We need a regulator for shielding gas that sits on the cylinder and feeds two welding lines at once, each with its own flowmeter and knob. Small shops run two torches, or a torch and a root purge, off one bottle, and today they fight over one flow setting. Plan on 10,000 a year.

It screws onto a 200 bar cylinder valve with a G3/4 male thread and a flat face. The outlets are G3/8 male to EN 560, and the customer must be able to push on either 6 or 9 mm hose. Each line has to be set and read on its own, from 5 to 30 L/min of argon or 5 to 25 of CO2, with both running. Once set, the flow should stay within 10% of the mark from a full cylinder down to about 10 bar. The welder also has to see how much gas is left. Nobody on site should be able to turn the pressure up to a dangerous level. If the pressure control leaks or jams open, the gas must get away and nothing may burst.

It lives on trolleys and gets rough treatment. A snagged hose pulls down on the outer outlet with 150 N, and people wrench the knobs shut with 2 N m. Expect -10 to 50 °C. Two bottles stand side by side, so it can't reach more than 220 mm sideways from the face of the cylinder valve. Keep it under 2 kg, because it all hangs on that one connection.

# The design

**What the brief turns into**

Two lines at 30 L/min draw 60 L/min. At 10 bar in the cylinder that needs an open valve, while at 200 bar the same valve is barely cracked. Three loads set the metal: 200 bar at the inlet, 150 N on the far outlet, and 2 N m on a knob. The fault case, a valve stuck open on a full cylinder, sets the plastics.

**One pressure, two lines**

Flow could be set by varying the pressure ahead of a fixed orifice. Independent lines would then need two regulators, and a second 69 mm bonnet doesn't fit in a row with 22 mm to spare. I use one fixed pressure of about 3 bar, then a float tube and needle valve for each line.

The needle comes after the tube. If it came before, the tube would stand at hose pressure. Half a bar of back pressure would raise the gas density by half and shift the reading by √1.5, or 22%. With the tube at the regulated pressure, the scale doesn't depend on the hose.

**Holding 3 bar while the cylinder empties**

A single stage drifts because cylinder pressure helps to close the valve. On a 1.5 mm seat, 200 bar pushes with 1.77 mm² × 20 MPa = 35 N. The diaphragm has about 1520 mm² of effective area, so this moves the pressure by 0.23 bar. With a 30 mm effective diameter it would be 0.5 bar, or 12% of the absolute pressure, which is too much.

The main spring has 4 mm wire and a rate of about 49 N/mm, and gives 485 N at shut-off. Less 13 N of closing spring and the 35 N, that is 2.9 bar from a full cylinder and 3.1 bar near empty. With the valve wide open the spring is 0.8 mm longer and the pressure is about 2.8 bar. The whole span is 7% of the absolute pressure, so by this sum a second stage isn't needed.

The 1 mm pin through the seat leaves 0.98 mm². That passes both lines down to about 7 bar in the cylinder.

**Keeping 200 bar in a small space**

High pressure is confined to the stem, two 3 mm drillings, the gauge and the 6.5 mm valve bore. The stem, feed connector and relief housing seal on washers at the floors of their ports, so gas never reaches the threads or the boss walls. A brass seat nut presses a copper washer on a ledge in the bore. The polyamide seat sits in the nut's nose, clear of the tightening force.

The diaphragm is NBR with a nylon ply, 1.5 mm thick, squeezed 20% at its rim. A PET slip ring keeps the turning bonnet from dragging it.

**Reading and setting the flow**

A 7 mm stainless ball rides in a clear polycarbonate tube that widens by 0.5° a side. Argon is marked from 4 to 37 L/min and CO2 from 4 to 30, in about 65 mm of height. Gas returns between the tube and an outer cover, so the tube carries no pressure difference to speak of.

Marks moulded alike into all tubes would miss the 10%: a bore 0.05 mm off shifts the reading by 5% at 30 L/min and by 27% at 5 L/min (0.56 of 2.1 mm²). So each tube is moulded plain and its marks are printed after its own flow test, to within the 3% that pressure leaves. It keeps the ball it was tested with, as 0.01 mm on the ball is another 5% at 5 L/min.

The needle's cone has 8° a side on an M6x0.5 thread. One turn lifts it 0.5 mm and opens 0.5 × sin 8° × π × 4.5 = 1 mm², which is about 32 L/min. A 30° cone would do that in under a third of a turn and be hard to set with gloves on.

**When the valve sticks or someone gets curious**

The setting screw is locked under a cap nut. If someone removes the nut, the screw's head lands after 2.2 mm, at about 3.8 bar. A spring-loaded relief valve opens at 10 N / 19.6 mm², or about 5 bar.

With the main valve jammed open at 200 bar, I estimate that the relief holds the low side to about 19 bar. The covers are sized for 19 bar: 1.9 × 19.5 / (2 × 2) = 9 MPa in a 2 mm wall. If the diaphragm tears, six vents in the bonnet let the gas out.

**A row that hangs on one stem**

The flowmeters stand 46.5 mm apart on the side away from the inlet. One twin block would save a joint, but each meter has turned threads above and below on its own axis, so a twin block would have to be swung off-centre. Two round blocks and a short connector are simpler to turn.

The price is bending in thread roots. At the first block's inlet, 150 N × 62 mm on a section modulus of 63 mm³ gives 148 MPa. At the stem's thread in the body, 150 N × 132.5 mm on 142 mm³ gives 140 MPa, plus up to 22 MPa from gas thrust. Free-cutting brass bar usually yields near 300 MPa.

**Making 10,000 a year**

- The body is hot forged in CW617N, because turning it from 62 mm bar would send more than half the metal to chips. It has 4° of draft, and its seal faces and ports are machined.
- The bonnet is a zinc die casting with 2.5 mm walls round the spring, a thicker skirt and 1.5° of draft, threaded afterwards.
- Stem, nuts, connectors, blocks, collars, needles, nipples and the brass relief parts are turned from C360 bar, with thread reliefs and straight drillings.
- Tubes and covers are moulded in polycarbonate, knobs in ABS and the inlet gasket in PA6. Tubes, covers and knobs need even walls and draft. Flow testing and printing the tubes costs a test station and a run of 20,000 a year.
- The diaphragm plate and spring button are pressed from steel sheet; the setting screw is cold headed.
- Gauge, filter, balls, O-rings, washers and cap nut are bought. The gauge reads to 315 bar, so a full cylinder stands at 171° of its 270° sweep.

**Putting it together**

1. Press the seat into its nut. Drop closing spring, poppet and copper washer into the body, then screw in the nut.
2. Rivet button, diaphragm and plate together. Add slip ring, main spring, spring button, bonnet, setting screw and cap nut.
3. Fit filter, gasket and nut to the stem, and screw the stem in. Add the relief valve and the gauge.
4. Join connectors and blocks with sealant, and bring the blocks upright before it cures.
5. Fit needles, glands and knobs, then O-rings, printed tubes, each with its own ball, top springs, covers and collars. Run on the outlet nuts and supply the nipples.

**Check against the brief**

- Cylinder thread, outlets, 6 and 9 mm hose: met, with a G3/4 nut and flat gasket, G3/8 with the EN 560 cone, and barbs of 7.5 and 11 mm. The 200 bar side is to be proof tested.
- 5 to 30 L/min argon, 5 to 25 CO2: met by calculation, with marks from 4 to 37 and 4 to 30. Whether the valve ices up with both lines drawing CO2 is to be tested.
- Within 10% of the mark down to 10 bar: not shown yet, even at 20 °C. Pressure takes up to 7% and the printed marks up to 3%, together 10%, with nothing to spare. The diaphragm's stiffness, friction and a tilted tube aren't in that sum and must be worked out before release. Missed towards -10 and 50 °C: the gas density shifts the flow at a mark by another √(293/263), or 6%, and √(323/293), or 5%, so by these sums alone it can be 16% off. Question to the buyer, to be answered before release: may the 10% hold at 20 °C, with a table of corrections in the instructions? At 5 L/min that 3% is 0.3 mm of height; whether the test station holds it is to be tested. The spread of moulded bores is to be measured, as a bore 0.06 mm too wide doesn't lift its ball at 5 L/min.
- Contents visible: met for argon. Missed for pure CO2, which is stored as a liquid: its pressure hardly falls until the liquid is gone. Question to the buyer, to be answered before we sell this for pure CO2: may welders weigh the cylinder instead, against its stamped empty weight?
- Pressure can't be turned up dangerously: met, 3.8 bar at the stop, below the relief's 5 bar.
- Leak or jam: relief at about 5 bar; the 19 bar fault case is to be tested.
- 150 N on the outer outlet: met for the strength of a single pull by calculation, at a little over half of yield. Fatigue in the thread roots from repeated snags is still to be calculated. Whether the inlet gasket stays tight under that pull is to be tested.
- Knocks on the trolley: not shown. The covers stand highest and the model has no guard for them; an impact test at -10 °C has to show whether they need one.
- 2 N m on a knob: met for the spindle, at 73 MPa of shear against about 170 at yield. The knob's press fit and the sharp edge of the brass seat are to be tested.
- -10 to 50 °C: missed for the flow's 10%, as above. The rest is to be tested, above all the inlet gasket's hold on the stem.
- 220 mm reach: met, 197.5 mm.
- 2 kg: about 1.6 kg (1.1 brass, 0.2 zinc, 0.3 for the rest), to be weighed.

Weak spots I accept: below 4 L/min gas slips past the resting ball and can't be read. The tubes are only as upright as the fitter sets them. The two blocks look alike, and a swap shows only one step later.

design.py (build123d, millimetres) builds the pieces and their assembly, and ends with product, the parts list, where each made piece names the folder of its shop programs. Its other words: bodies: what moves as one, the first standing still; joins: how the copies of a body hold; joints: a tree, each at 0 in the pose drawn; stops: copies that meet at the end of a range; followers: pushed along until they touch; springs: their two ends; order: each copy with the way it comes from, and how far; show: about six seconds of the product at work; stands: false if it is held, hung or bolted down; mounted: what a wall, door or bench holds; beside: lies by the product; bends: pressed aside as the other moves; yearly: how many are made in a year; spec: the ratings, loads, sizes and flows of such a product. Part 1 of 2:

FILE: design.py
"""Argon/CO2 cylinder regulator, 200 bar to 3 bar, with two ball flowmeters of 0 to 32 L/min."""
from collections import namedtuple
from math import cos, pi, radians, sin, sqrt, tan

from build123d import *


Thread = namedtuple("Thread", "name d pitch core")
Nut = namedtuple("Nut", "af length thread wall hole thread_from")
Coil = namedtuple("Coil", "wire outer active_coils free_length fitted_length")
Scale = namedtuple("Scale", "side gap last")
G34 = Thread("G3/4", 26.44, 1.814, 24.3)  # ISO 228, on the cylinder valve
G38 = Thread("G3/8", 16.66, 1.337, 15)  # ISO 228, EN 560 hose connection
G14 = Thread("G1/4", 13.16, 1.337, 11.8)  # ISO 228, the body's ports
R18 = Thread("R1/8", 9.73, 0.907, 8.6)  # ISO 7-1: taper on the connectors, parallel (Rp) in the blocks
PIPE_TAPER, TAPER_TIP_D = 1 / 16, 9.42
M3, M8, M10 = Thread("M3", 3, 0.5, 2.5), Thread("M8", 8, 1.25, 6.8), Thread("M10", 10, 1.5, 8.5)
M6F, M10F, M12F = Thread("M6x0.5", 6, 0.5, 5.5), Thread("M10x1", 10, 1, 9), Thread("M12x1", 12, 1, 11)
M28F, M62F = Thread("M28x1", 28, 1, 27), Thread("M62x1.5", 62, 1.5, 60.5)  # 7 mm engage, at under 10 MPa of shear
EDGE, LEAD, PIPE_LEAD = 0.3, 0.7, 0.9  # broken edge; chamfers that start fine and pipe threads
KEY_PLAY, PRESS, RELIEF_W = 0.1, 0.05, 1.1  # in a key socket; of a press fit; a fine thread's relief groove

# The row: inlet, regulator and flowmeters on one axis
ROW_Z = 37.5
METER_X = (-58.5, -105)
NIPPLES_AT = [(-146.5, -3), (-179, -1)]
INLET_NUT_TURN, OUTLET_NUT_TURN = -12, 20

# Body: z runs from the plane of the four ports toward the bonnet
HUB_D, HUB_END, HUB_FOOT_D, HUB_FOOT_Z = 19.5, -17.5, 21, -5.3
BOWL_D, BOWL_BACK, BOWL_CROWN, BOWL_CORNER, BOWL_FOOT_D = 50, -4, 2.5, 6, 56.5
RIM_Z = 9
NECK_D, BOSS_D, LIP_D = 14.5, 17.5, 19
BOSS_R, LIP_R, PAD_R = 12.5, 25.5, 29  # where boss and lip begin, and where they end
FORGE_DRAFT, BLEND = 4, 1.5
SPOT_D, PORT_R = 15, 27.5
PORT_FLOOR_R, GAUGE_FLOOR_R = 13, 14.5  # the gauge's port is 13 deep, to EN 837-1
PIP_HOLE_D, PIP_HOLE_L = 5.5, 2  # in that port's floor, to EN 837-1: it clears the gauge's spigot as the washer yields
TAP_ROOM, PORT_NOSE = 2.1, 3.5  # under the tap's tip; a fitting's plain end, which clears two pitches of the tap's lead
WASHER_D, WASHER_BORE, WASHER_T = 10.9, 6.7, 1  # DIN 7603 A 6.5x11: lying against a port's wall, it still seals on 1.8 mm
FACE_Z, CHAMBER_D, CHAMBER_Z = 18, 50, 11.5
RECESS_D, RECESS_RIM_D = 57.4, 60  # this rim centres the diaphragm, and the bonnet lands on it
VALVE_BORE, VALVE_FLOOR, LEDGE_Z = 6.5, -14, 3
INLET_WAY_D, OUTLET_WAY_D, DROP_D, DROP_R = 3, 5.5, 5, 9.5  # gas drillings
HIGH_PORTS, LOW_PORTS = (90, 180), (0, 270)  # gauge and inlet; outlet and relief

# Main valve: wide open it has 1 mm2, which gives both lines their full flow down to 7 bar in the cylinder
SEAT_D, SEAT_T, ORIFICE_D, STROKE = 7.5, 2, 1.5, 0.8
SEAT_NUT_AF, SEAT_NUT_HEAD, SEAT_NUT_NOSE = 14, 3.5, 1  # 5 turns engage; 12 N m press its nose on the copper gasket with 120 MPa
THROAT_D, THROAT_L, WELL_D, CROSS_D = 2.5, 1.5, 6.5, 2
POPPET_AF, POPPET_D, POPPET_GUIDE, POPPET_CONE_D, PIN_D, PIN_L = 6, 6.4, 5, 4.5, 1, 4.7
SPIGOT_D, SPIGOT_L = 4.3, 2.5
CLOSING_SPRING = Coil(0.7, 6, 4, 12, 8)  # 13 N when shut

# Diaphragm and its load
DIAPHRAGM_D, DIAPHRAGM_T, CLAMPED_T, SLIP_T = 57, 1.5, 1.2, 1
PLATE_D, PLATE_T, PLATE_H, PLATE_BEND = 41, 2.5, 7, 2.5  # without gas it carries the main spring on the button, at 100 MPa
BUTTON_D, BUTTON_T, SHANK_D, SHOULDER_D, RIVET_D, RIVET_H = 11, 2, 5, 7, 7.5, 1.5
MAIN_SPRING = Coil(4, 30, 3, 35, 26)  # 485 N on 1520 mm2: 2.9 bar from a full cylinder, 3.1 near empty
DISH_D, DISH_T, DISH_DEPTH, DISH_FLOOR_D, DISH_MOUTH_D = 30, 2.5, 2, 13, 21

# Bonnet: z runs from its mouth, which lies at BONNET_Z of the body
BONNET_Z, SKIRT_D, SKIRT_L, BONNET_L = 11, 69, 14, 59
BONNET_WALL, CAST_DRAFT = 2.5, 1.5
TOWER_D, TOWER_Z, ROOF_Z, NOSE_AF, NOSE_BOSS_D, NOSE_BOSS_Z = 39, 21, 51, 17, 14, 46.5
VENTS, VENT_D, VENT_R = 6, 3.2, 12.5  # 43 mm2: a torn diaphragm leaves under 4 bar in the bonnet
SET_SCREW_L, SET_HEAD, SET_KEY = 24, 7, 4  # its head lands 2.2 further in, at 3.8 bar and 3.8 mm short of a solid spring

# Inlet
STEM_D, STEM_L = 14, 43
INLET_NUT = Nut(32, 18.5, G34, wall=3.5, hole=14.5, thread_from=6)
STEM_BORE, STEM_SHOULDER, STEM_KEY, STEM_KEY_L, FLANGE_D, FLANGE_T = 5, 1.5, 8, 8, 23, 4
PILOT_D, PILOT_L, GASKET_D, GASKET_BORE, GASKET_T = 11.6, 1.8, 22, 13.5, 2.5  # the gasket stands 0.7 proud
BEAD_D, BEAD_CREST, BEAD_TIP_D = 12.6, (1, 1.2), 11.9  # on the pilot: a lead-in of 30 degrees, a back of 45
CATCH_D, CATCH_W, CATCH_T = 12, 3, 0.6  # the gasket's lips: 0.6 under the bead, of which damp and heat take 0.1
FILTER_D, FILTER_L, FILTER_DEPTH = 7, 5, 15  # behind the key socket, where gas presses it on its shoulder
FILTER_PRESS = 0.1  # the porous bronze comes as sintered, and yields as it is driven in

# Relief valve: z runs outward from the housing's inner end
# Lifted, no passage has under 19 mm2: with the main valve stuck open at 200 bar it holds the low side to 19 bar
RELIEF_FLOOR, RELIEF_SEAT_D, RELIEF_THREAD, RELIEF_LIFT, RELIEF_SLOT = 1.2, 5, 8.5, 2, 2
PAD_D, PAD_TIP_D, PAD_L, PAD_BITE = 6, 4, 3, 0.2
PLUG_D, PLUG_GUIDE, PLUG_NECK_D, PLUG_NECK, PLUG_WALL = 8.9, 7, 7.3, 5, 0.8
PLUG_SOCKET_D, PLUG_SOCKET, PLUG_BORE, PLUG_HOLE_D = 5.8, 1.5, 5.5, 2.5
ADJUSTER_L, ADJUSTER_KEY = 5, 5
RELIEF_SPRING = Coil(0.7, 7, 4, 12.5, PLUG_GUIDE - PLUG_WALL + RELIEF_LIFT)  # about 10 N on the 5 mm seat: 5 bar

# Gauge, ISO 5171 with a G1/4 shank to EN 837: z runs from the shank's axis toward the window
GAUGE_R, CASE_D, CASE_BACK, CASE_FRONT, CASE_CORNER = 65.5, 51.5, -11.5, 13.5, 2
STEP_Y, STEP_DEPTH, PANEL_D, PANEL_Y, PANEL_GAP = -6.5, 1.2, 45, -3, 0.7
CASE_SCREWS = [(-4.5, -16), (4.5, -16)]
SOCKET_AF, SOCKET_CORNER, SOCKET_TOP = 14, 1.5, -11
DIAL_D, DIAL_Z, DIAL_T, WINDOW_T, SWEEP, FULL_BAR = 49, 9.5, 1, 1.5, 270, 315
GAUGE_PIP_D, GAUGE_PIP_L, GAUGE_END_D, GAUGE_THREAD, GAUGE_SHANK = 5, 2, 9.5, (2, 11), 13
GAUGE_RING_D, GAUGE_RING_BORE, GAUGE_RING_T = 9.3, 5.4, 3.2  # yields until the dial faces front

# Flowmeter block: z runs up from the row's axis
BLOCK_D, BLOCK_BOTTOM, SEAM_Z, COLLAR_TOP, SEAM_GAP = 31, -11.5, 5.8, 19.5, 0.2
COLLAR_BORE, COLLAR_LINE, COLLAR_LINE_D, OUTLET_NECK = 25, (10, 10.5), 30.7, 3.15
BLOCK_TOP, OUTLET_END, COLLAR_LIP = 15, -28.5, 2
CONE_D, CONE_ANGLE, OUTLET_BORE, OUTLET_BORE_Z = 12.5, 37, 8, -14  # EN 560 cone
THROUGH_PORTS, END_PORTS, VALVE_PORT = (0, 180), (0,), 90
SIDE_FLOOR, SIDE_TAP, SIDE_TIP = 4.5, 6, 8  # connector ports, from the block's axis
GALLERY_D, GALLERY_Z, WAY_D, RETURN_D, RETURN_Y = 4, 2, 3.5, 2.5, 7.5
NEEDLE_Z, GLAND_SPOT_Y, GLAND_SPOT_D = -2.8, 13.2, 16
NEEDLE_SEAT_D, NEEDLE_FLOOR_Y, NEEDLE_SEAT_Y, GLAND_TAP_Y = 4.5, 3, 5.5, 7
CORD, SQUEEZED, GROOVE_W = 1.5, 1.2, 2  # all O-rings
COVER_RING, TUBE_RING, NEEDLE_RING = 21, 8, 5  # their bores
TUBE_Z = BLOCK_TOP - SQUEEZED

# Cover, tube and ball
COVER_D, COVER_L, COVER_WALL, COVER_ROOF, COVER_CORNER, COVER_STEP_D = 23.5, 97.5, 2, 2.5, 3, 24.7
COVER_FLANGE_D = 26.7
RIB_W, RIB_L, RIB_LEAD, MOULD_DRAFT = 1.2, 12, 2, 0.5
STOP_R, TUBE_LIFT = 6.1, 0.5  # steps on the ribs stand this far over the tube's rim
TUBE_D, TUBE_L, BALL_D, BALL_Z = 12.5, 87.5, 7, 19.5
TUBE_BORE, TUBE_INLET = 7.1, 5  # 0.12 of play round the resting ball; 8.1 wide at 32 L/min
TUBE_FOOT, TUBE_STEP, TUBE_PLAY = 6, 2, 0.2  # the foot reaches 3 past its O-ring's middle; the step shuts the ring in
FIRST_TICK = 4  # less flows past the resting ball
CO2, ARGON = Scale(-1, 0.44, 30), Scale(1, 0.42, 37)  # gap: mm2 round the ball for 1 L/min at 3 bar
TICK_W, TICK_INK, TICK_SHORT, TICK_LONG = 0.5, 0.05, 2, 3
WIRE_D = 0.7
# Half turns of the conical spring from its small end, (radius, pitch): ball stop, seat on the tube, working coils
TOP_SPRING = [(2.5, 0), (2.6, 2.6), (2.9, 2.6), (3.2, 2.6), (4.1, 0), (4.9, 0), *4 * [(5.2, 4)], (5.2, 2), (5.2, 0)]

# Needle valve: sized for a hand's full 2 N m at the knob
GLAND_AF, GLAND_FLANGE_D, GLAND_HEX = 16, 15.5, (2, 7)
GLAND_BARREL_D, GLAND_L, GLAND_WASHER_T = 11, 11.5, 1.5
GLAND_GRIP, GLAND_BORE, GLAND_STOP = 6.7, 7.5, 3  # 5 turns engage, and outlast the hollow neck
NEEDLE_TIP, NEEDLE_TAPER, NEEDLE_NECK_D, PISTON_D, PISTON_L = 1.2, 8, 5, 7.4, 6  # one turn passes 32 L/min, three clear the seat
KNURL_D, KNURL_L, TURNS = 5.18, 15, 3  # knurling raises it to about 5.4, which still passes the gland's thread
KNOB_Y, KNOB_D, KNOB_L, KNOB_END_D, KNOB_RIBS, KNOB_RIB_W = 21.5, 27, 25, 22.5, 10, 3.5
KNOB_WALL, KNOB_HUB_D, KNOB_HUB_Z, KNOB_BORE, KNOB_WEBS = 2, 10.5, 6, 5.1, 5

# Connectors, outlet nut and hose nipple (EN 560, for 6 and 9 mm hose)
LINK_D, LINK_AF, LINK_HEX = 11, 12, 5.5
FEED_AF, FEED_HEX = 14, (4, 11.5)
OUTLET_NUT = Nut(20, 14.5, G38, wall=2, hole=12.3, thread_from=3.5)
OUTLET_NUT_D = 21.5
NOSE_D, NOSE_L, NIPPLE_COLLAR_D, NIPPLE_COLLAR, NIPPLE_SHANK_D, NIPPLE_BORE = 12.5, 4.8, 14.3, (6.3, 8.5), 12, 4.8
BARBS = [(NIPPLE_SHANK_D, 12.5), (11.3, 13), (10.4, 17.5), (11, 20), (10.4, 25), (11, 28),
         (7.5, 32.5), (7, 38), (7.5, 40.5), (7, 46), (7.5, 48.5), (5.6, 51)]  # diameter, height

# Sizes that follow
FLOORS = {**dict.fromkeys(HIGH_PORTS + LOW_PORTS, PORT_FLOOR_R), HIGH_PORTS[0]: GAUGE_FLOOR_R}
PORT_GRIP = PORT_R - PORT_FLOOR_R - WASHER_T
RELIEF_L = ROW_Z - PORT_R + PORT_GRIP
SEAT_NUT_Z = LEDGE_Z + WASHER_T
SEAT_NUT_L = FACE_Z - BUTTON_T - SEAT_NUT_Z
SEAT_NUT_NECK = SEAT_NUT_L - SEAT_NUT_HEAD - RELIEF_W
POPPET_Z = VALVE_FLOOR + CLOSING_SPRING.fitted_length
PIN_ROOT = SEAT_NUT_Z - STROKE + (ORIFICE_D - PIN_D) / 2 - POPPET_Z
BUTTON_NOSE = FACE_Z - POPPET_Z - PIN_ROOT - PIN_L
PLATE_Z = FACE_Z + CLAMPED_T
BODY_TOP = PLATE_Z + SLIP_T
MAIN_SPRING_Z = PLATE_Z + PLATE_T
DISH_Z = MAIN_SPRING_Z + MAIN_SPRING.fitted_length
BONNET_SHOULDER = BODY_TOP - BONNET_Z
BONNET_THREAD = BONNET_SHOULDER - M62F.pitch
STEM_FACE = STEM_L + FLANGE_T
STEM_END = STEM_FACE + PILOT_L
FILTER_Z = STEM_END - FILTER_DEPTH
PAD_Z = RELIEF_FLOOR - (RELIEF_SEAT_D - PAD_TIP_D) / 2 - PAD_BITE
PLUG_Z = PAD_Z + PAD_L - PLUG_SOCKET
PLUG_L, PLUG_LEDGE = PLUG_NECK + PLUG_GUIDE, PLUG_NECK + PLUG_WALL
PLUG_HOLES = [(angle, (PLUG_SOCKET + PLUG_WALL + PLUG_NECK) / 2) for angle in (45, 135)]
ADJUSTER_Z = PLUG_Z + PLUG_L + RELIEF_LIFT
GAUGE_SEAT = GAUGE_FLOOR_R + GAUGE_RING_T
SOCKET_HOLES = [Plane((x, 0, GAUGE_R + y - GAUGE_SEAT), z_dir=(0, -1, 0)) for x, y in CASE_SCREWS]
FEED_L = -METER_X[0] - SIDE_TIP - PORT_R
LINK_L = METER_X[0] - METER_X[1] - 2 * SIDE_TIP
SIDE_GRIP = BLOCK_D / 2 - SIDE_TIP + EDGE
SIDE_NECK_D = TAPER_TIP_D + PIPE_TAPER * SIDE_GRIP
COLLAR_L = COLLAR_TOP - SEAM_Z - SEAM_GAP
COLLAR_THREAD = COLLAR_L - COLLAR_LIP - M28F.pitch
TUBE_SOCKET_D, TUBE_SOCKET_Z = TUBE_RING + 2 * SQUEEZED, TUBE_Z - TUBE_STEP - GROOVE_W
TUBE_PILOT_Z = TUBE_Z - TUBE_FOOT - 0.5
GLAND_Y = GLAND_SPOT_Y + GLAND_WASHER_T
PISTON_END = GLAND_Y + GLAND_STOP - TURNS * M6F.pitch - NEEDLE_SEAT_Y
NEEDLE_RING_Z = PISTON_END - PISTON_L / 2
NEEDLE_GROOVE = (GLAND_BORE - 2 * SQUEEZED, NEEDLE_RING_Z - GROOVE_W / 2, NEEDLE_RING_Z + GROOVE_W / 2)
KNURL_Z = KNOB_Y + KNOB_HUB_Z - NEEDLE_SEAT_Y
KNOB_SEAT_L = KNURL_L + 0.4
TOP_SPRING_Z = TUBE_Z + TUBE_L + WIRE_D / 2 - sum(pitch / 2 for _, pitch in TOP_SPRING[:4])
UP = (Align.CENTER, Align.CENTER, Align.MIN)


# Features about the z axis of a plane, for use inside BuildPart

def rod(d, z0, z1, to=None, on=Plane.XY, mode=Mode.ADD):
    """A cylinder from z0 to z1, or a cone that ends at the diameter `to`."""
    with Locations(on.offset(z0)):
        if to is None:
            Cylinder(d / 2, z1 - z0, align=UP, mode=mode)
        else:
            Cone(d / 2, to / 2, z1 - z0, align=UP, mode=mode)


def bore(d, z0, z1, to=None, on=Plane.XY):
    rod(d, z0, z1, to, on, Mode.SUBTRACT)


def drilled(d, z0, z1, on=Plane.XY):
    """A hole drilled from z1 down to z0, with the point of a 118 degree drill."""
    bore(d, z0, z1, on=on)
    bore(0, z0 - 0.3 * d, z0, d, on)


def groove(d, z0, z1):
    """Turns the piece down to d between z0 and z1."""
    bore(3 * d, z0, z1)
    rod(d, z0, z1)


def hexagon(af, z0, z1, land=None):
    """Hexagon bar with its corners chamfered at 30 degrees, down to the diameter `land`."""
    inner, outer = (land or af - 0.5) / 2, 0.6 * af
    drop = (outer - inner) * tan(radians(30))
    with BuildPart(mode=Mode.PRIVATE) as bar:
        with BuildSketch(Plane.XZ):
            Polygon((0, z0), (inner, z0), (outer, z0 + drop), (outer, z1 - drop), (inner, z1), (0, z1), align=None)
        revolve(axis=Axis.Z)
        with BuildSketch(Plane.XY.offset(z0)):
            RegularPolygon(af / 2, 6, major_radius=False)
        extrude(amount=z1 - z0, mode=Mode.INTERSECT)
    add(bar.part)


def key_socket(af, z0, z1):
    """For a hexagon key to ISO 2936."""
    with BuildPart(mode=Mode.PRIVATE) as key:
        with BuildSketch(Plane.XY.offset(z0)):
            RegularPolygon((af + KEY_PLAY) / 2, 6, major_radius=False)
        extrude(amount=z1 - z0)
    add(key.part, mode=Mode.SUBTRACT)


def rims(p, *circles):
    """The round edges of a builder at the given (diameter, z)."""
    return [e for e in p.edges().filter_by(GeomType.CIRCLE) for d, z in circles
            if abs(2 * e.radius - d) < 0.01 and (e.arc_center - (0, 0, z)).length < 0.01]


def root(thread):
    """Diameter of a male thread's relief or plain end."""
    return round(thread.d - 1.4 * thread.pitch, 1)


def sealing_end(thread, z0, z1, nose=PORT_NOSE):
    """A male thread whose plain end, at z0, bears on a seal before the thread can bottom."""
    start = z0 + nose
    full = start + (thread.d - root(thread)) / 2
    rod(root(thread), z0, start)
    rod(root(thread), start, full, thread.d)
    rod(thread.d, full, z1)


def taper(length, angle):
    """What a diameter changes by over a drafted length."""
    return 2 * length * tan(radians(angle))


def radial(angle, z=0):
    """A plane whose z runs outward from the piece's axis."""
    return Plane((0, 0, z), x_dir=(0, 0, 1), z_dir=(cos(radians(angle)), sin(radians(angle)), 0))


def ring(outer, inner, length):
    with BuildPart() as p:
        rod(outer, 0, length)
        bore(inner, 0, length)
    return p.part


def coil(spring):
    return ring(spring.outer, spring.outer - 2 * spring.wire, spring.fitted_length)


# Regulator

def port_boss(d, start, end, corner):
    """A round-backed boss along x, whose drafted flanks rise to the body's rim."""
    y, z = d / 2 * cos(radians(FORGE_DRAFT)), -d / 2 * sin(radians(FORGE_DRAFT))
    foot = y + taper(RIM_Z - z, FORGE_DRAFT) / 2
    with BuildPart(mode=Mode.PRIVATE) as p:
        with BuildSketch(Plane.YZ):
            with BuildLine():
                ThreePointArc((-y, z), (0, -d / 2), (y, z))
                Polyline((y, z), (foot, RIM_Z), (-foot, RIM_Z), (-y, z))
            make_face()
        extrude(amount=end)
        split(bisect_by=Plane((start, 0, -d / 2), z_dir=(1, 0, tan(radians(FORGE_DRAFT)))))
        fillet(p.faces().sort_by(Axis.X)[0].edges().sort_by(Axis.Z)[:-1], corner)
    return p.part


def body_forging():
    with BuildPart() as p:
        with BuildSketch(Plane.XZ) as bowl:
            Polygon((0, BOWL_BACK - BOWL_CROWN), (BOWL_D / 2, BOWL_BACK), (BOWL_FOOT_D / 2, RIM_Z), (0, RIM_Z), align=None)
            fillet(bowl.vertices().sort_by(Axis.X)[-2], BOWL_CORNER)
        revolve(axis=Axis.Z)
        with PolarLocations(0, 4):
            add(port_boss(BOSS_D, BOSS_R, PAD_R + 5, 2))
        fillet(p.edges(Select.NEW), BLEND)
        with PolarLocations(0, 4):
            add(port_boss(LIP_D, LIP_R, PAD_R + 6, 0.7))
        with BuildSketch(Plane.XY.offset(RIM_Z)):
            Rectangle(2 * PAD_R, 2 * PAD_R)
        extrude(amount=HUB_END - RIM_Z, taper=FORGE_DRAFT, mode=Mode.INTERSECT)
        with BuildSketch(Plane.XZ) as hub:  # hub and rim, with blends that run into the bowl
            Polygon((0, HUB_END), (HUB_D / 2, HUB_END), (HUB_FOOT_D / 2, HUB_FOOT_Z), (BOWL_D / 2 - BOWL_CORNER, BOWL_BACK),
                    (BOWL_D / 2, 0), (BOWL_FOOT_D / 2 - 0.1, RIM_Z), (M62F.d / 2, RIM_Z), (M62F.d / 2, FACE_Z), (0, FACE_Z), align=None)
            fillet([v for v in hub.vertices() if v.X < PAD_R and round(v.Y, 1) in (HUB_FOOT_Z, RIM_Z)], 2)
            fillet(hub.vertices().group_by(Axis.Y)[0].sort_by(Axis.X)[-1], 0.8)
        revolve(axis=Axis.Z)
        for angle in HIGH_PORTS + LOW_PORTS:
            rod(NECK_D, HUB_D / 2 - 2, BOSS_R + 2, on=radial(angle))
    return p.part

def body_blank():
    with BuildPart() as p:
        add(body_forging())
        chamfer(rims(p, (M62F.d, FACE_Z)), (M62F.d - RECESS_RIM_D) / 2)
        rod(RECESS_RIM_D, FACE_Z, BODY_TOP)
        bore(RECESS_D, FACE_Z, BODY_TOP)
        bore(CHAMBER_D, CHAMBER_Z, FACE_Z)
        chamfer(rims(p, (CHAMBER_D, FACE_Z), (RECESS_RIM_D, BODY_TOP)), EDGE)
        bore(M12F.d, SEAT_NUT_Z, CHAMBER_Z)
        bore(M12F.core, LEDGE_Z, SEAT_NUT_Z)
        bore(VALVE_BORE, VALVE_FLOOR, LEDGE_Z)
    return p.part

def make_body():
    with BuildPart() as p:
        add(body_blank())
        for angle, floor in FLOORS.items():
            port = radial(angle)
            bore(SPOT_D, PORT_R, PAD_R, on=port)
            bore(G14.d, floor + TAP_ROOM, PORT_R, on=port)
            bore(G14.core, floor, PORT_R, on=port)
        drilled(PIP_HOLE_D, GAUGE_FLOOR_R - PIP_HOLE_L, GAUGE_FLOOR_R, radial(HIGH_PORTS[0]))
        for angle in HIGH_PORTS:
            drilled(INLET_WAY_D, INLET_WAY_D / 2, FLOORS[angle], radial(angle))
        for angle in LOW_PORTS:
            drilled(OUTLET_WAY_D, DROP_R, PORT_FLOOR_R, radial(angle))
            drilled(DROP_D, 0, CHAMBER_Z, Plane(radial(angle).z_dir * DROP_R))
    return p.part


def make_valve_seat():
    """It lies in the seat nut's nose, clear of the tightening force; cylinder pressure seals it on its pocket's floor."""
    return ring(SEAT_D + PRESS, ORIFICE_D, SEAT_T)


def make_seat_nut():
    head = SEAT_NUT_L - SEAT_NUT_HEAD
    with BuildPart() as p:
        sealing_end(M12F, 0, head, SEAT_NUT_NOSE)
        groove(root(M12F), SEAT_NUT_NECK, head)
        hexagon(SEAT_NUT_AF, head, SEAT_NUT_L)
        bore(SEAT_D, 0, SEAT_T)
        chamfer(rims(p, (SEAT_D, 0)), 0.2)
        bore(THROAT_D, 0, SEAT_NUT_L)
        bore(WELL_D, SEAT_T + THROAT_L, SEAT_NUT_L)
        bore(CROSS_D, -SEAT_NUT_AF, SEAT_NUT_AF, on=radial(90, SEAT_NUT_L - SEAT_NUT_HEAD / 2))
    return p.part


def make_poppet():
    cone = PIN_ROOT - (POPPET_CONE_D - PIN_D) / 2
    with BuildPart() as p:
        hexagon(POPPET_AF, 0, POPPET_GUIDE)  # slides on its corners; gas passes the flats
        rod(POPPET_D, 0, POPPET_GUIDE, mode=Mode.INTERSECT)
        rod(SPIGOT_D, -SPIGOT_L, 0)
        rod(POPPET_CONE_D, POPPET_GUIDE, cone)
        rod(POPPET_CONE_D, cone, PIN_ROOT, PIN_D)
        rod(PIN_D, PIN_ROOT, PIN_ROOT + PIN_L)
        chamfer(rims(p, (SPIGOT_D, -SPIGOT_L)), EDGE)
    return p.part


def make_closing_spring():
    return coil(CLOSING_SPRING)


def make_diaphragm():
    return ring(DIAPHRAGM_D, SHOULDER_D, DIAPHRAGM_T)


def make_centre_button():
    grip = CLAMPED_T + PLATE_T
    with BuildPart() as p:
        rod(SHANK_D, -BUTTON_NOSE, grip)
        rod(BUTTON_D, -BUTTON_T, 0)
        rod(SHOULDER_D, 0, CLAMPED_T)
        rod(RIVET_D, grip, grip + RIVET_H)
        fillet(rims(p, (RIVET_D, grip + RIVET_H)), 1)
    return p.part


def make_diaphragm_plate():
    with BuildPart() as p:
        rod(PLATE_D, 0, PLATE_H)
        fillet(rims(p, (PLATE_D, 0)), PLATE_BEND + PLATE_T)
        offset(amount=-PLATE_T, openings=p.faces().sort_by(Axis.Z)[-1])
        bore(SHANK_D + 0.1, 0, PLATE_T)
    return p.part


def make_slip_ring():
    return ring(DIAPHRAGM_D, CHAMBER_D, SLIP_T)


def make_main_spring():
    return coil(MAIN_SPRING)


def make_spring_button():
    with BuildPart() as p:
        rod(DISH_D, 0, DISH_T)
        rod(DISH_FLOOR_D, -DISH_DEPTH, 0, DISH_MOUTH_D)
        bore(DISH_FLOOR_D - DISH_T / 2, DISH_T - DISH_DEPTH, DISH_T, DISH_MOUTH_D - DISH_T / 2)
        fillet(rims(p, (DISH_MOUTH_D, 0), (DISH_FLOOR_D - DISH_T / 2, DISH_T - DISH_DEPTH)), DISH_T)
        fillet(rims(p, (DISH_FLOOR_D, -DISH_DEPTH), (DISH_MOUTH_D - DISH_T / 2, DISH_T)), 2 * DISH_T)
    return p.part


def bonnet_room():
    """The hollow that the bonnet's core leaves above the shoulder, as (radius, z)."""
    tower, roof = TOWER_D / 2 - BONNET_WALL, ROOF_Z - BONNET_WALL
    return [(CHAMBER_D / 2, BONNET_SHOULDER), (CHAMBER_D / 2 - 0.2, SKIRT_L - 0.5), (tower, TOWER_Z - 1),
            (tower - taper(roof - TOWER_Z, CAST_DRAFT) / 2, roof), (NOSE_BOSS_D / 2 + 1, roof), (NOSE_BOSS_D / 2, NOSE_BOSS_Z)]


def make_bonnet():
    skirt, tower = SKIRT_D - taper(SKIRT_L, CAST_DRAFT), TOWER_D - taper(ROOF_Z - TOWER_Z, CAST_DRAFT)
    with BuildPart() as p:
        with BuildSketch(Plane.XZ) as wall:
            Polygon((M62F.core / 2, 0), (SKIRT_D / 2, 0), (skirt / 2, SKIRT_L), (TOWER_D / 2 + TOWER_Z - SKIRT_L, SKIRT_L),
                    (TOWER_D / 2, TOWER_Z), (tower / 2, ROOF_Z), (0, ROOF_Z), (0, NOSE_BOSS_Z), *bonnet_room()[::-1],
                    (M62F.core / 2, BONNET_SHOULDER), align=None)
            fillet([v for v in wall.vertices() if v.X > 0 and v.Y > BONNET_SHOULDER + 1], 1.5)
        revolve(axis=Axis.Z)
        with BuildSketch(Plane.XY.offset(ROOF_Z)):
            RegularPolygon(NOSE_AF / 2, 6, major_radius=False)
        extrude(amount=BONNET_L - ROOF_Z, taper=1)
        fillet(p.edges(Select.LAST).group_by(Axis.Z)[0], 0.6)
        bore(M62F.d, 0, BONNET_THREAD)
        bore(M8.d, NOSE_BOSS_Z, BONNET_L)
        with BuildSketch(Plane.XY.offset(ROOF_Z)):
            with PolarLocations(VENT_R, VENTS, 30):
                Circle(VENT_D / 2)
        extrude(amount=-BONNET_WALL, taper=2, mode=Mode.SUBTRACT)
    return p.part


def make_setting_screw():
    """Its head is threaded for the cap nut, and is the stop that keeps it from holding the valve open (ISO 2503)."""
    with BuildPart() as p:
        rod(M8.d, -SET_SCREW_L, 0)
        groove(root(M8), -GROOVE_W, 0)
        rod(M10.d, 0, SET_HEAD)
        chamfer(rims(p, (M8.d, -SET_SCREW_L), (M10.d, SET_HEAD)), PIPE_LEAD)
        key_socket(SET_KEY, SET_HEAD - SET_KEY, SET_HEAD)
    return p.part


# Inlet

def make_inlet_stem():
    back, front = (STEM_FACE + z for z in BEAD_CREST)
    with BuildPart() as p:
        sealing_end(G14, -PORT_GRIP, STEM_SHOULDER)
        rod(G14.d, STEM_SHOULDER, STEM_SHOULDER + LEAD, STEM_D)
        rod(STEM_D, STEM_SHOULDER + LEAD, STEM_L)
        rod(FLANGE_D, STEM_L, STEM_FACE)
        rod(PILOT_D, STEM_FACE, back)
        rod(PILOT_D, back - (BEAD_D - PILOT_D) / 2, back, BEAD_D)
        rod(BEAD_D, back, front)
        rod(BEAD_D, front, STEM_END, BEAD_TIP_D)
        chamfer(rims(p, (FLANGE_D, STEM_L), (FLANGE_D, STEM_FACE)), EDGE)
        fillet(rims(p, (STEM_D, STEM_L)), 0.4)
        bore(STEM_BORE, -PORT_GRIP, STEM_END)
        bore(FILTER_D - FILTER_PRESS, FILTER_Z, STEM_END)
        drilled(STEM_KEY, STEM_END - STEM_KEY_L - 1, STEM_END)
        key_socket(STEM_KEY, STEM_END - STEM_KEY_L, STEM_END)
    return p.part


def nut_bore(nut):
    bore(nut.hole, 0, nut.wall)
    bore(nut.thread.core, nut.wall, nut.length)
    bore(nut.thread.d, nut.thread_from, nut.length)


def make_inlet_nut():
    """G3/4 to ISO 228: it draws the stem's gasket against the cylinder valve."""
    with BuildPart() as p:
        hexagon(INLET_NUT.af, 0, INLET_NUT.length)
        nut_bore(INLET_NUT)
        chamfer(rims(p, (INLET_NUT.hole, INLET_NUT.wall)), EDGE)
    return p.part


def make_inlet_gasket():
    """A thumb snaps its two lips behind the pilot's bead, one after the other: the ring goes oval to let them pass."""
    with BuildPart() as p:
        rod(GASKET_D, 0, GASKET_T)
        bore(GASKET_BORE, 0, GASKET_T)
        with BuildSketch():
            Rectangle(CATCH_W, GASKET_BORE + 1)
            Circle(CATCH_D / 2, mode=Mode.SUBTRACT)
        extrude(amount=CATCH_T)
    return p.part


# Relief valve

def make_relief_housing():
    with BuildPart() as p:
        sealing_end(G14, 0, RELIEF_L)
        fillet(rims(p, (G14.d, RELIEF_L)), 1)
        bore(RELIEF_SEAT_D, 0, RELIEF_FLOOR)
        bore(M10F.core, RELIEF_FLOOR, RELIEF_L)
        bore(M10F.d, RELIEF_L - RELIEF_THREAD, RELIEF_L)
        with BuildSketch(Plane.XY.offset(RELIEF_L)):
            Rectangle(SPOT_D, RELIEF_SLOT)  # for a 2 x 12 screwdriver to ISO 2380; the adjuster lies below it
        extrude(amount=-RELIEF_SLOT, mode=Mode.SUBTRACT)
    return p.part


def make_relief_pad():
    cone = (PAD_D - PAD_TIP_D) / 2
    with BuildPart() as p:
        rod(PAD_TIP_D, 0, cone, PAD_D)
        rod(PAD_D, cone, PAD_L)
    return p.part


def make_relief_plug():
    """Gas enters its neck and leaves through the inside of the spring; its skirt stops on the adjuster."""
    with BuildPart() as p:
        rod(PLUG_NECK_D, 0, PLUG_NECK)
        rod(PLUG_D, PLUG_NECK, PLUG_L)
        bore(PLUG_SOCKET_D, 0, PLUG_SOCKET)
        bore(PLUG_BORE, PLUG_SOCKET + PLUG_WALL, PLUG_L)
        bore(PLUG_D - 2 * PLUG_WALL, PLUG_LEDGE, PLUG_L)
        chamfer(rims(p, (PLUG_D, PLUG_NECK), (PLUG_D, PLUG_L), (PLUG_SOCKET_D, 0)), 0.2)
        for hole in PLUG_HOLES:
            bore(PLUG_HOLE_D, -PLUG_D, PLUG_D, on=radial(*hole))
    return p.part


def make_relief_spring():
    return coil(RELIEF_SPRING)


def make_relief_adjuster():
    with BuildPart() as p:
        rod(M10F.d, 0, ADJUSTER_L)
        chamfer(p.edges().filter_by(GeomType.CIRCLE), LEAD)
        key_socket(ADJUSTER_KEY, 0, ADJUSTER_L)  # also the vent
    return p.part


# Flowmeters

def make_feed_connector():
    with BuildPart() as p:
        sealing_end(G14, -PORT_GRIP, FEED_HEX[0])
        hexagon(FEED_AF, *FEED_HEX, land=G14.d)
        rod(SIDE_NECK_D, FEED_HEX[1], FEED_L - SIDE_GRIP)
        rod(SIDE_NECK_D, FEED_L - SIDE_GRIP, FEED_L, TAPER_TIP_D)
        chamfer(rims(p, (TAPER_TIP_D, FEED_L)), LEAD)
        fillet(rims(p, (SIDE_NECK_D, FEED_HEX[1])), 1)
        bore(GALLERY_D, -PORT_GRIP, FEED_L)
    return p.part


def make_link_connector():
    """Its taper threads wedge tight; the last turn brings the tubes upright."""
    half, shoulder = LINK_L / 2, LINK_L / 2 - SIDE_GRIP - LEAD
    with BuildPart() as p:
        rod(LINK_D, 0, shoulder - EDGE)
        rod(LINK_D, shoulder - EDGE, shoulder, SIDE_NECK_D)
        rod(SIDE_NECK_D, shoulder, half - SIDE_GRIP)
        rod(SIDE_NECK_D, half - SIDE_GRIP, half, TAPER_TIP_D)
        chamfer(rims(p, (TAPER_TIP_D, half)), LEAD)
        mirror(about=Plane.XY)
        hexagon(LINK_AF, -LINK_HEX / 2, LINK_HEX / 2)
        bore(GALLERY_D, -half, half)
    return p.part


def block_blank():
    """Its outlet is G3/8 with the inner cone of EN 560."""
    cone = (CONE_D - OUTLET_BORE) / taper(1, CONE_ANGLE / 2)
    with BuildPart() as p:
        rod(G38.d, OUTLET_END, BLOCK_BOTTOM)
        rod(BLOCK_D, BLOCK_BOTTOM, SEAM_Z)
        rod(M28F.d, SEAM_Z, BLOCK_TOP)
        groove(root(G38), BLOCK_BOTTOM - OUTLET_NECK, BLOCK_BOTTOM)
        groove(root(M28F), SEAM_Z, SEAM_Z + GROOVE_W)
        chamfer(rims(p, (G38.d, OUTLET_END), (G38.d, BLOCK_BOTTOM - OUTLET_NECK), (BLOCK_D, BLOCK_BOTTOM)), PIPE_LEAD)
        chamfer(rims(p, (M28F.d, BLOCK_TOP)), LEAD)
        chamfer(rims(p, (BLOCK_D, SEAM_Z)), EDGE)
        bore(COVER_RING + 2 * CORD, TUBE_Z, BLOCK_TOP)
        bore(TUBE_SOCKET_D, TUBE_SOCKET_Z, TUBE_Z)
        bore(TUBE_SOCKET_D, TUBE_Z - 0.8, TUBE_Z, TUBE_SOCKET_D + 2 * EDGE)  # lead-in for the O-ring
        bore(TUBE_RING + TUBE_PLAY, TUBE_PILOT_Z, TUBE_Z)
        bore(CONE_D, OUTLET_END, OUTLET_END + cone, OUTLET_BORE)
        drilled(OUTLET_BORE, -OUTLET_BORE_Z, -OUTLET_END, -Plane.XY)
        drilled(WAY_D, -NEEDLE_Z, -OUTLET_END, -Plane.XY)  # from the needle seat to the outlet
        drilled(WAY_D, GALLERY_Z, TUBE_Z)  # from the gallery up to the tube
    return p.part


def gallery_end(ports):
    return -SIDE_TAP if ports == THROUGH_PORTS else -WAY_D / 2


def block(ports):
    with BuildPart() as p:
        add(block_blank())
        for angle in ports:
            bore(R18.core, SIDE_FLOOR, BLOCK_D / 2, on=radial(angle))
            bore(R18.d, SIDE_TAP, BLOCK_D / 2 + 1, on=radial(angle))
        drilled(GALLERY_D, gallery_end(ports), SIDE_FLOOR, radial(0, GALLERY_Z))
        valve = radial(VALVE_PORT, NEEDLE_Z)
        bore(GLAND_SPOT_D, GLAND_SPOT_Y, BLOCK_D / 2 + 1, on=valve)
        bore(M12F.d, GLAND_TAP_Y, GLAND_SPOT_Y, on=valve)
        bore(M12F.core, NEEDLE_SEAT_Y, GLAND_TAP_Y, on=valve)
        bore(NEEDLE_SEAT_D, NEEDLE_FLOOR_Y, NEEDLE_SEAT_Y, on=valve)
        drilled(RETURN_D, 0, NEEDLE_FLOOR_Y, valve)
        bore(RETURN_D, NEEDLE_Z, TUBE_Z, on=Plane((0, RETURN_Y, 0)))  # from the cover down to the needle
    return p.part


def make_through_block():
    return block(THROUGH_PORTS)


def make_end_block():
    return block(END_PORTS)


def make_collar():
    with BuildPart() as p:
        rod(BLOCK_D, 0, COLLAR_L)
        groove(COLLAR_LINE_D, *COLLAR_LINE)
        bore(COLLAR_BORE, 0, COLLAR_L)
        bore(M28F.core, 0, COLLAR_L - COLLAR_LIP)
        bore(M28F.d, 0, COLLAR_THREAD)
        chamfer(rims(p, (BLOCK_D, COLLAR_L), (COLLAR_BORE, COLLAR_L)), 0.6)
    return p.part


def make_cover():
    flange, step, roof = COLLAR_TOP - COLLAR_LIP - BLOCK_TOP, COLLAR_TOP - BLOCK_TOP, COVER_L - COVER_ROOF
    top, mouth = COVER_D - taper(COVER_L, MOULD_DRAFT), COVER_D - 2 * COVER_WALL
    guide, stop = TUBE_D + taper(TUBE_L, MOULD_DRAFT) + TUBE_PLAY, TUBE_Z + TUBE_L + TUBE_LIFT - BLOCK_TOP
    with BuildPart() as p:
        rod(COVER_D, 0, COVER_L, top)
        rod(COVER_FLANGE_D, 0, flange, COVER_FLANGE_D - taper(flange, 1))
        rod(COVER_STEP_D, flange, step, COVER_STEP_D - taper(step - flange, 1))
        fillet(rims(p, (top, COVER_L)), COVER_CORNER)
        bore(mouth, 0, roof, mouth - taper(roof, MOULD_DRAFT))
        fillet(rims(p, (mouth - taper(roof, MOULD_DRAFT), roof)), COVER_CORNER - COVER_WALL)
        with BuildSketch(Plane.XY.offset(roof + 0.5)):  # ribs that centre the tube and keep it in its seal
            with PolarLocations(STOP_R, 4):
                Rectangle(mouth / 2 - STOP_R, RIB_W, align=(Align.MIN, Align.CENTER))
        extrude(amount=-RIB_L - 0.5, taper=MOULD_DRAFT)
        bore(guide, roof - RIB_L, stop)
        bore(top - 2 * COVER_WALL, roof - RIB_L, roof - RIB_L + RIB_LEAD, guide)  # their lead-in
    return p.part

def tube_bore():
    """The tube's bore as (radius, z): inlet, the ball's 90 degree seat, and the metering taper."""
    apex = BALL_Z - TUBE_Z - BALL_D / 2 / sin(radians(45))
    seat = apex + TUBE_BORE / 2
    return [(TUBE_INLET / 2 - 0.2, -TUBE_FOOT), (TUBE_INLET / 2, apex + TUBE_INLET / 2), (TUBE_BORE / 2, seat),
            ((TUBE_BORE + taper(TUBE_L - seat, MOULD_DRAFT)) / 2, TUBE_L)]


def reading(scale, flow):
    """Height in the tube at which the ring round the ball passes that flow."""
    return tube_bore()[2][1] + (sqrt(BALL_D ** 2 + 4 / pi * scale.gap * flow) - TUBE_BORE) / taper(1, MOULD_DRAFT)

def make_flow_tube():
    """Moulded plain; its marks are ink, printed after its own flow test and drawn here for the nominal bore."""
    top, step, foot = TUBE_D + taper(TUBE_L, MOULD_DRAFT), TUBE_SOCKET_D - TUBE_PLAY, TUBE_RING - taper(TUBE_FOOT - TUBE_STEP, 1)
    first, last = reading(ARGON, FIRST_TICK), reading(ARGON, ARGON.last)
    with BuildPart() as ticks:
        with BuildSketch(Plane((0, 0, 0), x_dir=(-1, 0, 0), z_dir=(0, 1, 0))):
            for scale in CO2, ARGON:
                for flow in range(FIRST_TICK, scale.last + 1):
                    length = TICK_SHORT if flow % 5 else TICK_LONG
                    with Locations((scale.side * length / 2, reading(scale, flow))):
                        Rectangle(length, TICK_W)
            with Locations((0, (first + last) / 2)):
                Rectangle(TICK_W, last - first + TICK_W)
        extrude(amount=TUBE_D)
        rod(TUBE_D + 2 * TICK_INK, 0, TUBE_L, top + 2 * TICK_INK, mode=Mode.INTERSECT)
        bore(TUBE_D - 1, 0, TUBE_L, top - 1)  # what is left below the surface merges with the wall
    with BuildPart() as p:
        with BuildSketch(Plane.XZ):
            Polygon((foot / 2, -TUBE_FOOT), (TUBE_RING / 2, -TUBE_STEP), ((step - taper(TUBE_STEP, 1)) / 2, -TUBE_STEP), (step / 2, 0),
                    (TUBE_D / 2, 0), (top / 2, TUBE_L), *tube_bore()[::-1], align=None)
        revolve(axis=Axis.Z)
        chamfer(rims(p, (foot, -TUBE_FOOT)), 0.5)
        fillet(rims(p, (TUBE_RING, -TUBE_STEP), (step, 0)), EDGE)
        add(ticks.part)
    return p.part


def make_top_spring():
    """Drawn at its free height, 1 into the cover's roof: it holds the tube down and stops the ball."""
    with BuildPart() as p:
        x, z = TOP_SPRING[0][0], 0
        with BuildLine() as path:
            for k, (r, pitch) in enumerate(TOP_SPRING):
                side = (-1) ** k
                ThreePointArc((x, 0, z), (x - side * r, side * r, z + pitch / 4), (x - 2 * side * r, 0, z + pitch / 2))
                x, z = x - 2 * side * r, z + pitch / 2
        with BuildSketch(Plane.XZ):
            with Locations((TOP_SPRING[0][0], 0)):
                Circle(WIRE_D / 2)
        sweep(path=path.wire())
    return p.part


def make_gland():
    with BuildPart() as p:
        rod(M12F.d, -GLAND_GRIP, 0)
        groove(root(M12F), -RELIEF_W, 0)
        rod(GLAND_FLANGE_D, 0, GLAND_HEX[0])
        hexagon(GLAND_AF, *GLAND_HEX)
        rod(GLAND_BARREL_D, GLAND_HEX[1], GLAND_L)
        bore(GLAND_BORE, -GLAND_GRIP, GLAND_STOP)
        bore(GLAND_BORE + 0.6, -GLAND_GRIP, 0.8 - GLAND_GRIP, GLAND_BORE)  # lead-in for the O-ring
        bore(M6F.d, GLAND_STOP, GLAND_L)
        chamfer(rims(p, (M12F.d, -GLAND_GRIP), (GLAND_BARREL_D, GLAND_L)), LEAD)
    return p.part


def make_needle():
    """z = 0 where the cone meets its seat."""
    tip, cone = NEEDLE_SEAT_D - taper(NEEDLE_TIP, NEEDLE_TAPER), (NEEDLE_NECK_D - NEEDLE_SEAT_D) / taper(1, NEEDLE_TAPER)
    with BuildPart() as p:
        rod(tip, -NEEDLE_TIP, cone, NEEDLE_NECK_D)
        rod(NEEDLE_NECK_D, cone, PISTON_END - PISTON_L)
        rod(PISTON_D, PISTON_END - PISTON_L, PISTON_END)
        groove(*NEEDLE_GROOVE)
        rod(root(M6F), PISTON_END, PISTON_END + RELIEF_W)  # relief: the piston runs right up to the gland
        rod(M6F.d, PISTON_END + RELIEF_W, KNURL_Z - EDGE)
        rod(M6F.d, KNURL_Z - EDGE, KNURL_Z, KNURL_D)
        rod(KNURL_D, KNURL_Z, KNURL_Z + KNURL_L)
        chamfer(rims(p, (tip, -NEEDLE_TIP), (PISTON_D, PISTON_END - PISTON_L), (KNURL_D, KNURL_Z + KNURL_L)), EDGE)
    return p.part


def knob_moulding():
    roof = KNOB_L - KNOB_WALL
    with BuildPart() as p:
        rod(KNOB_D, 0, KNOB_L, KNOB_END_D)
        fillet(rims(p, (KNOB_END_D, KNOB_L)), 0.8)
        with BuildPart(mode=Mode.PRIVATE) as rib:
            with BuildSketch():
                RectangleRounded(4, KNOB_RIB_W, 1.2, align=(Align.MAX, Align.CENTER))
            extrude(amount=KNOB_L - 1, taper=1)
            fillet(rib.edges().group_by(Axis.Z)[-1], 0.6)
        with PolarLocations(KNOB_D / 2 - 0.1, KNOB_RIBS):
            add(rib.part)
        bore(KNOB_D - 2 * KNOB_WALL, 0, roof, KNOB_END_D - 2 * KNOB_WALL)
        rod(KNOB_HUB_D, KNOB_HUB_Z, roof, KNOB_HUB_D + taper(roof - KNOB_HUB_Z, MOULD_DRAFT))
        fillet(p.edges().filter_by_position(Axis.Z, roof - 0.01, roof + 0.01), 0.6)
        with BuildSketch(Plane.XY.offset(roof + 0.5)):  # webs that carry the torque to the hub
            with PolarLocations(KNOB_END_D / 2 - 0.2, KNOB_WEBS):
                Rectangle((KNOB_END_D - KNOB_HUB_D) / 2 + 0.5, RIB_W, align=(Align.MAX, Align.CENTER))
        extrude(amount=KNOB_HUB_Z - roof, taper=MOULD_DRAFT)
        bore(KNOB_BORE - 0.3, KNOB_HUB_Z, roof, KNOB_BORE - 0.8)
    return p.part


def make_knob():
    with BuildPart() as p:
        add(knob_moulding())
        drilled(KNOB_BORE, -KNOB_HUB_Z - KNOB_SEAT_L, -KNOB_HUB_Z, -Plane.XY)  # pressed onto the needle's knurl
    return p.part


def make_outlet_nut():
    with BuildPart() as p:
        rod(OUTLET_NUT_D, 0, OUTLET_NUT.length)
        chamfer(p.edges().filter_by(GeomType.CIRCLE), 0.8)
        with BuildSketch():
            RegularPolygon(OUTLET_NUT.af / 2, 6, major_radius=False)
        extrude(amount=OUTLET_NUT.length, mode=Mode.INTERSECT)
        nut_bore(OUTLET_NUT)
    return p.part


def make_hose_nipple():
    """Ball nose for the EN 560 cone; barbs for 9 and 6 mm hose."""
    with BuildPart() as p:
        with BuildSketch(Plane.XZ):
            Polygon((0, NOSE_L), (NIPPLE_SHANK_D / 2, NOSE_L), *[(d / 2, z) for d, z in BARBS], (0, BARBS[-1][1]), align=None)
        revolve(axis=Axis.Z)
        with Locations((0, 0, NOSE_L)):
            Sphere(NOSE_D / 2, -90, 0, align=None)
        split(bisect_by=Plane.XY)
        rod(NOSE_D, NOSE_L, NIPPLE_COLLAR[0])
        rod(NIPPLE_COLLAR_D, *NIPPLE_COLLAR)
        chamfer(rims(p, *[(NIPPLE_COLLAR_D, z) for z in NIPPLE_COLLAR]), 0.4)
        bore(NIPPLE_BORE, 0, BARBS[-1][1])
    return p.part


# Bought parts

def make_o_ring(d):
    with BuildPart() as p:
        Torus((d + CORD) / 2, CORD / 2)
    return p.part


def make_ball():
    with BuildPart() as p:
        Sphere(BALL_D / 2)
    return p.part


def make_filter():
    """Gas passes through its pores; drawn solid"""
    with BuildPart() as p:
        rod(FILTER_D, 0, FILTER_L)
    return p.part


def make_cap_nut():
    """DIN 1587 M10: locks and hides the factory setting."""
    with BuildPart() as p:
        hexagon(16, 0, 8)
        rod(15.2, 8, 20)
        fillet(rims(p, (15.2, 20)), 7.5)
        bore(M10.d, 0, 12)
    return p.part


def make_gland_washer():
    return ring(GLAND_FLANGE_D, M12F.d + 0.2, GLAND_WASHER_T)


def make_port_washer():
    return ring(WASHER_D, WASHER_BORE, WASHER_T)


def make_gauge_washer():
    """Its two ridged faces are drawn flat"""
    return ring(GAUGE_RING_D, GAUGE_RING_BORE, GAUGE_RING_T)


def make_gauge_socket():
    """z = 0 on the washer."""
    top = GAUGE_R + SOCKET_TOP - GAUGE_SEAT
    with BuildPart() as p:
        with BuildSketch(Plane.XY.offset(GAUGE_SHANK)) as square:
            Rectangle(SOCKET_AF, SOCKET_AF)
            chamfer(square.vertices(), SOCKET_CORNER)
        extrude(amount=top - GAUGE_SHANK)
        rod(SOCKET_AF - 0.5, GAUGE_SHANK, top, SOCKET_AF + taper(top - GAUGE_SHANK, 60), mode=Mode.INTERSECT)
        rod(G14.d, *GAUGE_THREAD)
        chamfer(rims(p, (G14.d, GAUGE_THREAD[0])), PIPE_LEAD)
        rod(GAUGE_END_D, 0, GAUGE_THREAD[0])
        rod(root(G14), GAUGE_THREAD[1], GAUGE_SHANK)
        rod(GAUGE_PIP_D, -GAUGE_PIP_L, 0)
        bore(2, -GAUGE_PIP_L, GAUGE_SHANK)
        for hole in SOCKET_HOLES:
            bore(M3.d, 0, SOCKET_AF / 2, on=hole)
    return p.part


def make_gauge_case():
    """Holds the Bourdon tube and its movement"""
    step = CASE_BACK + STEP_DEPTH
    with BuildPart() as p:
        rod(CASE_D, CASE_BACK, 0)
        fillet(rims(p, (CASE_D, CASE_BACK)), CASE_CORNER)
        split(bisect_by=Plane((0, STEP_Y, step), z_dir=(0, 1, 1)))
        rod(CASE_D, 0, CASE_FRONT)
        with BuildPart() as lower:
            rod(CASE_D, step, 0)
            fillet(rims(lower, (CASE_D, step)), CASE_CORNER)
        with BuildSketch(Plane.XY.offset(CASE_BACK)):  # blow-out panel on four bridges
            Circle(PANEL_D / 2)
            split(bisect_by=Plane((0, PANEL_Y, 0), z_dir=(0, 1, 0)))
            offset(amount=-PANEL_GAP, mode=Mode.SUBTRACT)
            with GridLocations(PANEL_D / 2, 0, 2, 1):
                Rectangle(1.2, CASE_D, mode=Mode.SUBTRACT)
        extrude(amount=0.5, mode=Mode.SUBTRACT)
        bore(DIAL_D, DIAL_Z, CASE_FRONT)
        with Locations((0, SOCKET_TOP, 0)):
            Box(SOCKET_AF, CASE_D, SOCKET_AF, align=(Align.CENTER, Align.MAX, Align.CENTER), mode=Mode.SUBTRACT)
        for x, y in CASE_SCREWS:
            bore(3.4, step, 0, on=Plane((x, y, 0)))
    return p.part


def make_gauge_dial():
    with BuildPart() as p:
        rod(DIAL_D, 0, DIAL_T)
        bore(2, 0, DIAL_T)
        with BuildSketch(Plane.XY.offset(DIAL_T)):
            for bar in [*range(0, FULL_BAR, 10), FULL_BAR]:
                with PolarLocations(DIAL_D / 2 - 2, 1, 90 + SWEEP / 2 - SWEEP * bar / FULL_BAR):
                    Rectangle(2.5 if bar % 50 else 4.5, 0.6, align=(Align.MAX, Align.CENTER))
        extrude(amount=-0.3, mode=Mode.SUBTRACT)
    return p.part


def make_gauge_pointer():
    with BuildPart() as p:
        with BuildSketch(Plane.XY.offset(2)):
            Polygon((-6, -1.2), (20, -0.2), (20, 0.2), (-6, 1.2), align=None)
            Circle(2.2)
        extrude(amount=0.5)
        rod(1.5, 0, 3)
    return p.part


def make_gauge_window():
    with BuildPart() as p:
        rod(CASE_D - 0.5, 0, WINDOW_T)
        fillet(rims(p, (CASE_D - 0.5, WINDOW_T)), 1)
        rod(DIAL_D, DIAL_Z + DIAL_T - CASE_FRONT, 0)
        bore(DIAL_D - 2, DIAL_Z + DIAL_T - CASE_FRONT, 0)
    return p.part


def make_gauge_screw():
    """ISO 7045 M3x8."""
    with BuildPart() as p:
        rod(M3.d, -8, 0)
        rod(5.6, 0, 2.4)
        fillet(rims(p, (5.6, 2.4)), 1.2)
        with BuildSketch(Plane.XY.offset(2.4)):
            Rectangle(3, 0.7)
            Rectangle(0.7, 3)
        extrude(amount=-1.4, mode=Mode.SUBTRACT)
    return p.part


# Frames of the sub-assemblies, with z along each one's axis
BODY = Plane((0, 0, ROW_Z), x_dir=(-1, 0, 0), z_dir=(0, 1, 0))
GAUGE = Plane((0, 0, ROW_Z + GAUGE_R), x_dir=(-1, 0, 0), z_dir=(0, 1, 0))
INLET = Plane((PORT_R, 0, ROW_Z), x_dir=(0, 0, 1), z_dir=(1, 0, 0))
FEED = Plane((-PORT_R, 0, ROW_Z), x_dir=(0, 0, 1), z_dir=(-1, 0, 0))
RELIEF = Plane((0, 0, RELIEF_L), x_dir=(1, -1, 0), z_dir=(0, 0, -1))
METERS = [Plane((x, 0, ROW_Z)) for x in METER_X]
VALVES = [Plane((x, 0, ROW_Z + NEEDLE_Z), x_dir=(-1, 0, 0), z_dir=(0, 1, 0)) for x in METER_X]


def at(frame, z=0):
    return frame.offset(z).location


def point(frame, z=0):
    return list(frame.offset(z).origin)


if __name__ == "__main__":
    collar, cover, tube, top_spring, ball = make_collar(), make_cover(), make_flow_tube(), make_top_spring(), make_ball()
    gland, needle, knob, outlet_nut, nipple = make_gland(), make_needle(), make_knob(), make_outlet_nut(), make_hose_nipple()
    assembly = Compound(children=[
        at(BODY) * make_body(),  # Body-1
        at(BODY, VALVE_FLOOR) * make_closing_spring(),  # Closing spring-1
        at(BODY, POPPET_Z) * make_poppet(),  # Poppet-1
        at(BODY, LEDGE_Z) * make_port_washer(),  # Seat gasket-1
        at(BODY, SEAT_NUT_Z) * make_valve_seat(),  # Valve seat-1
        at(BODY, SEAT_NUT_Z) * make_seat_nut(),  # Seat nut-1
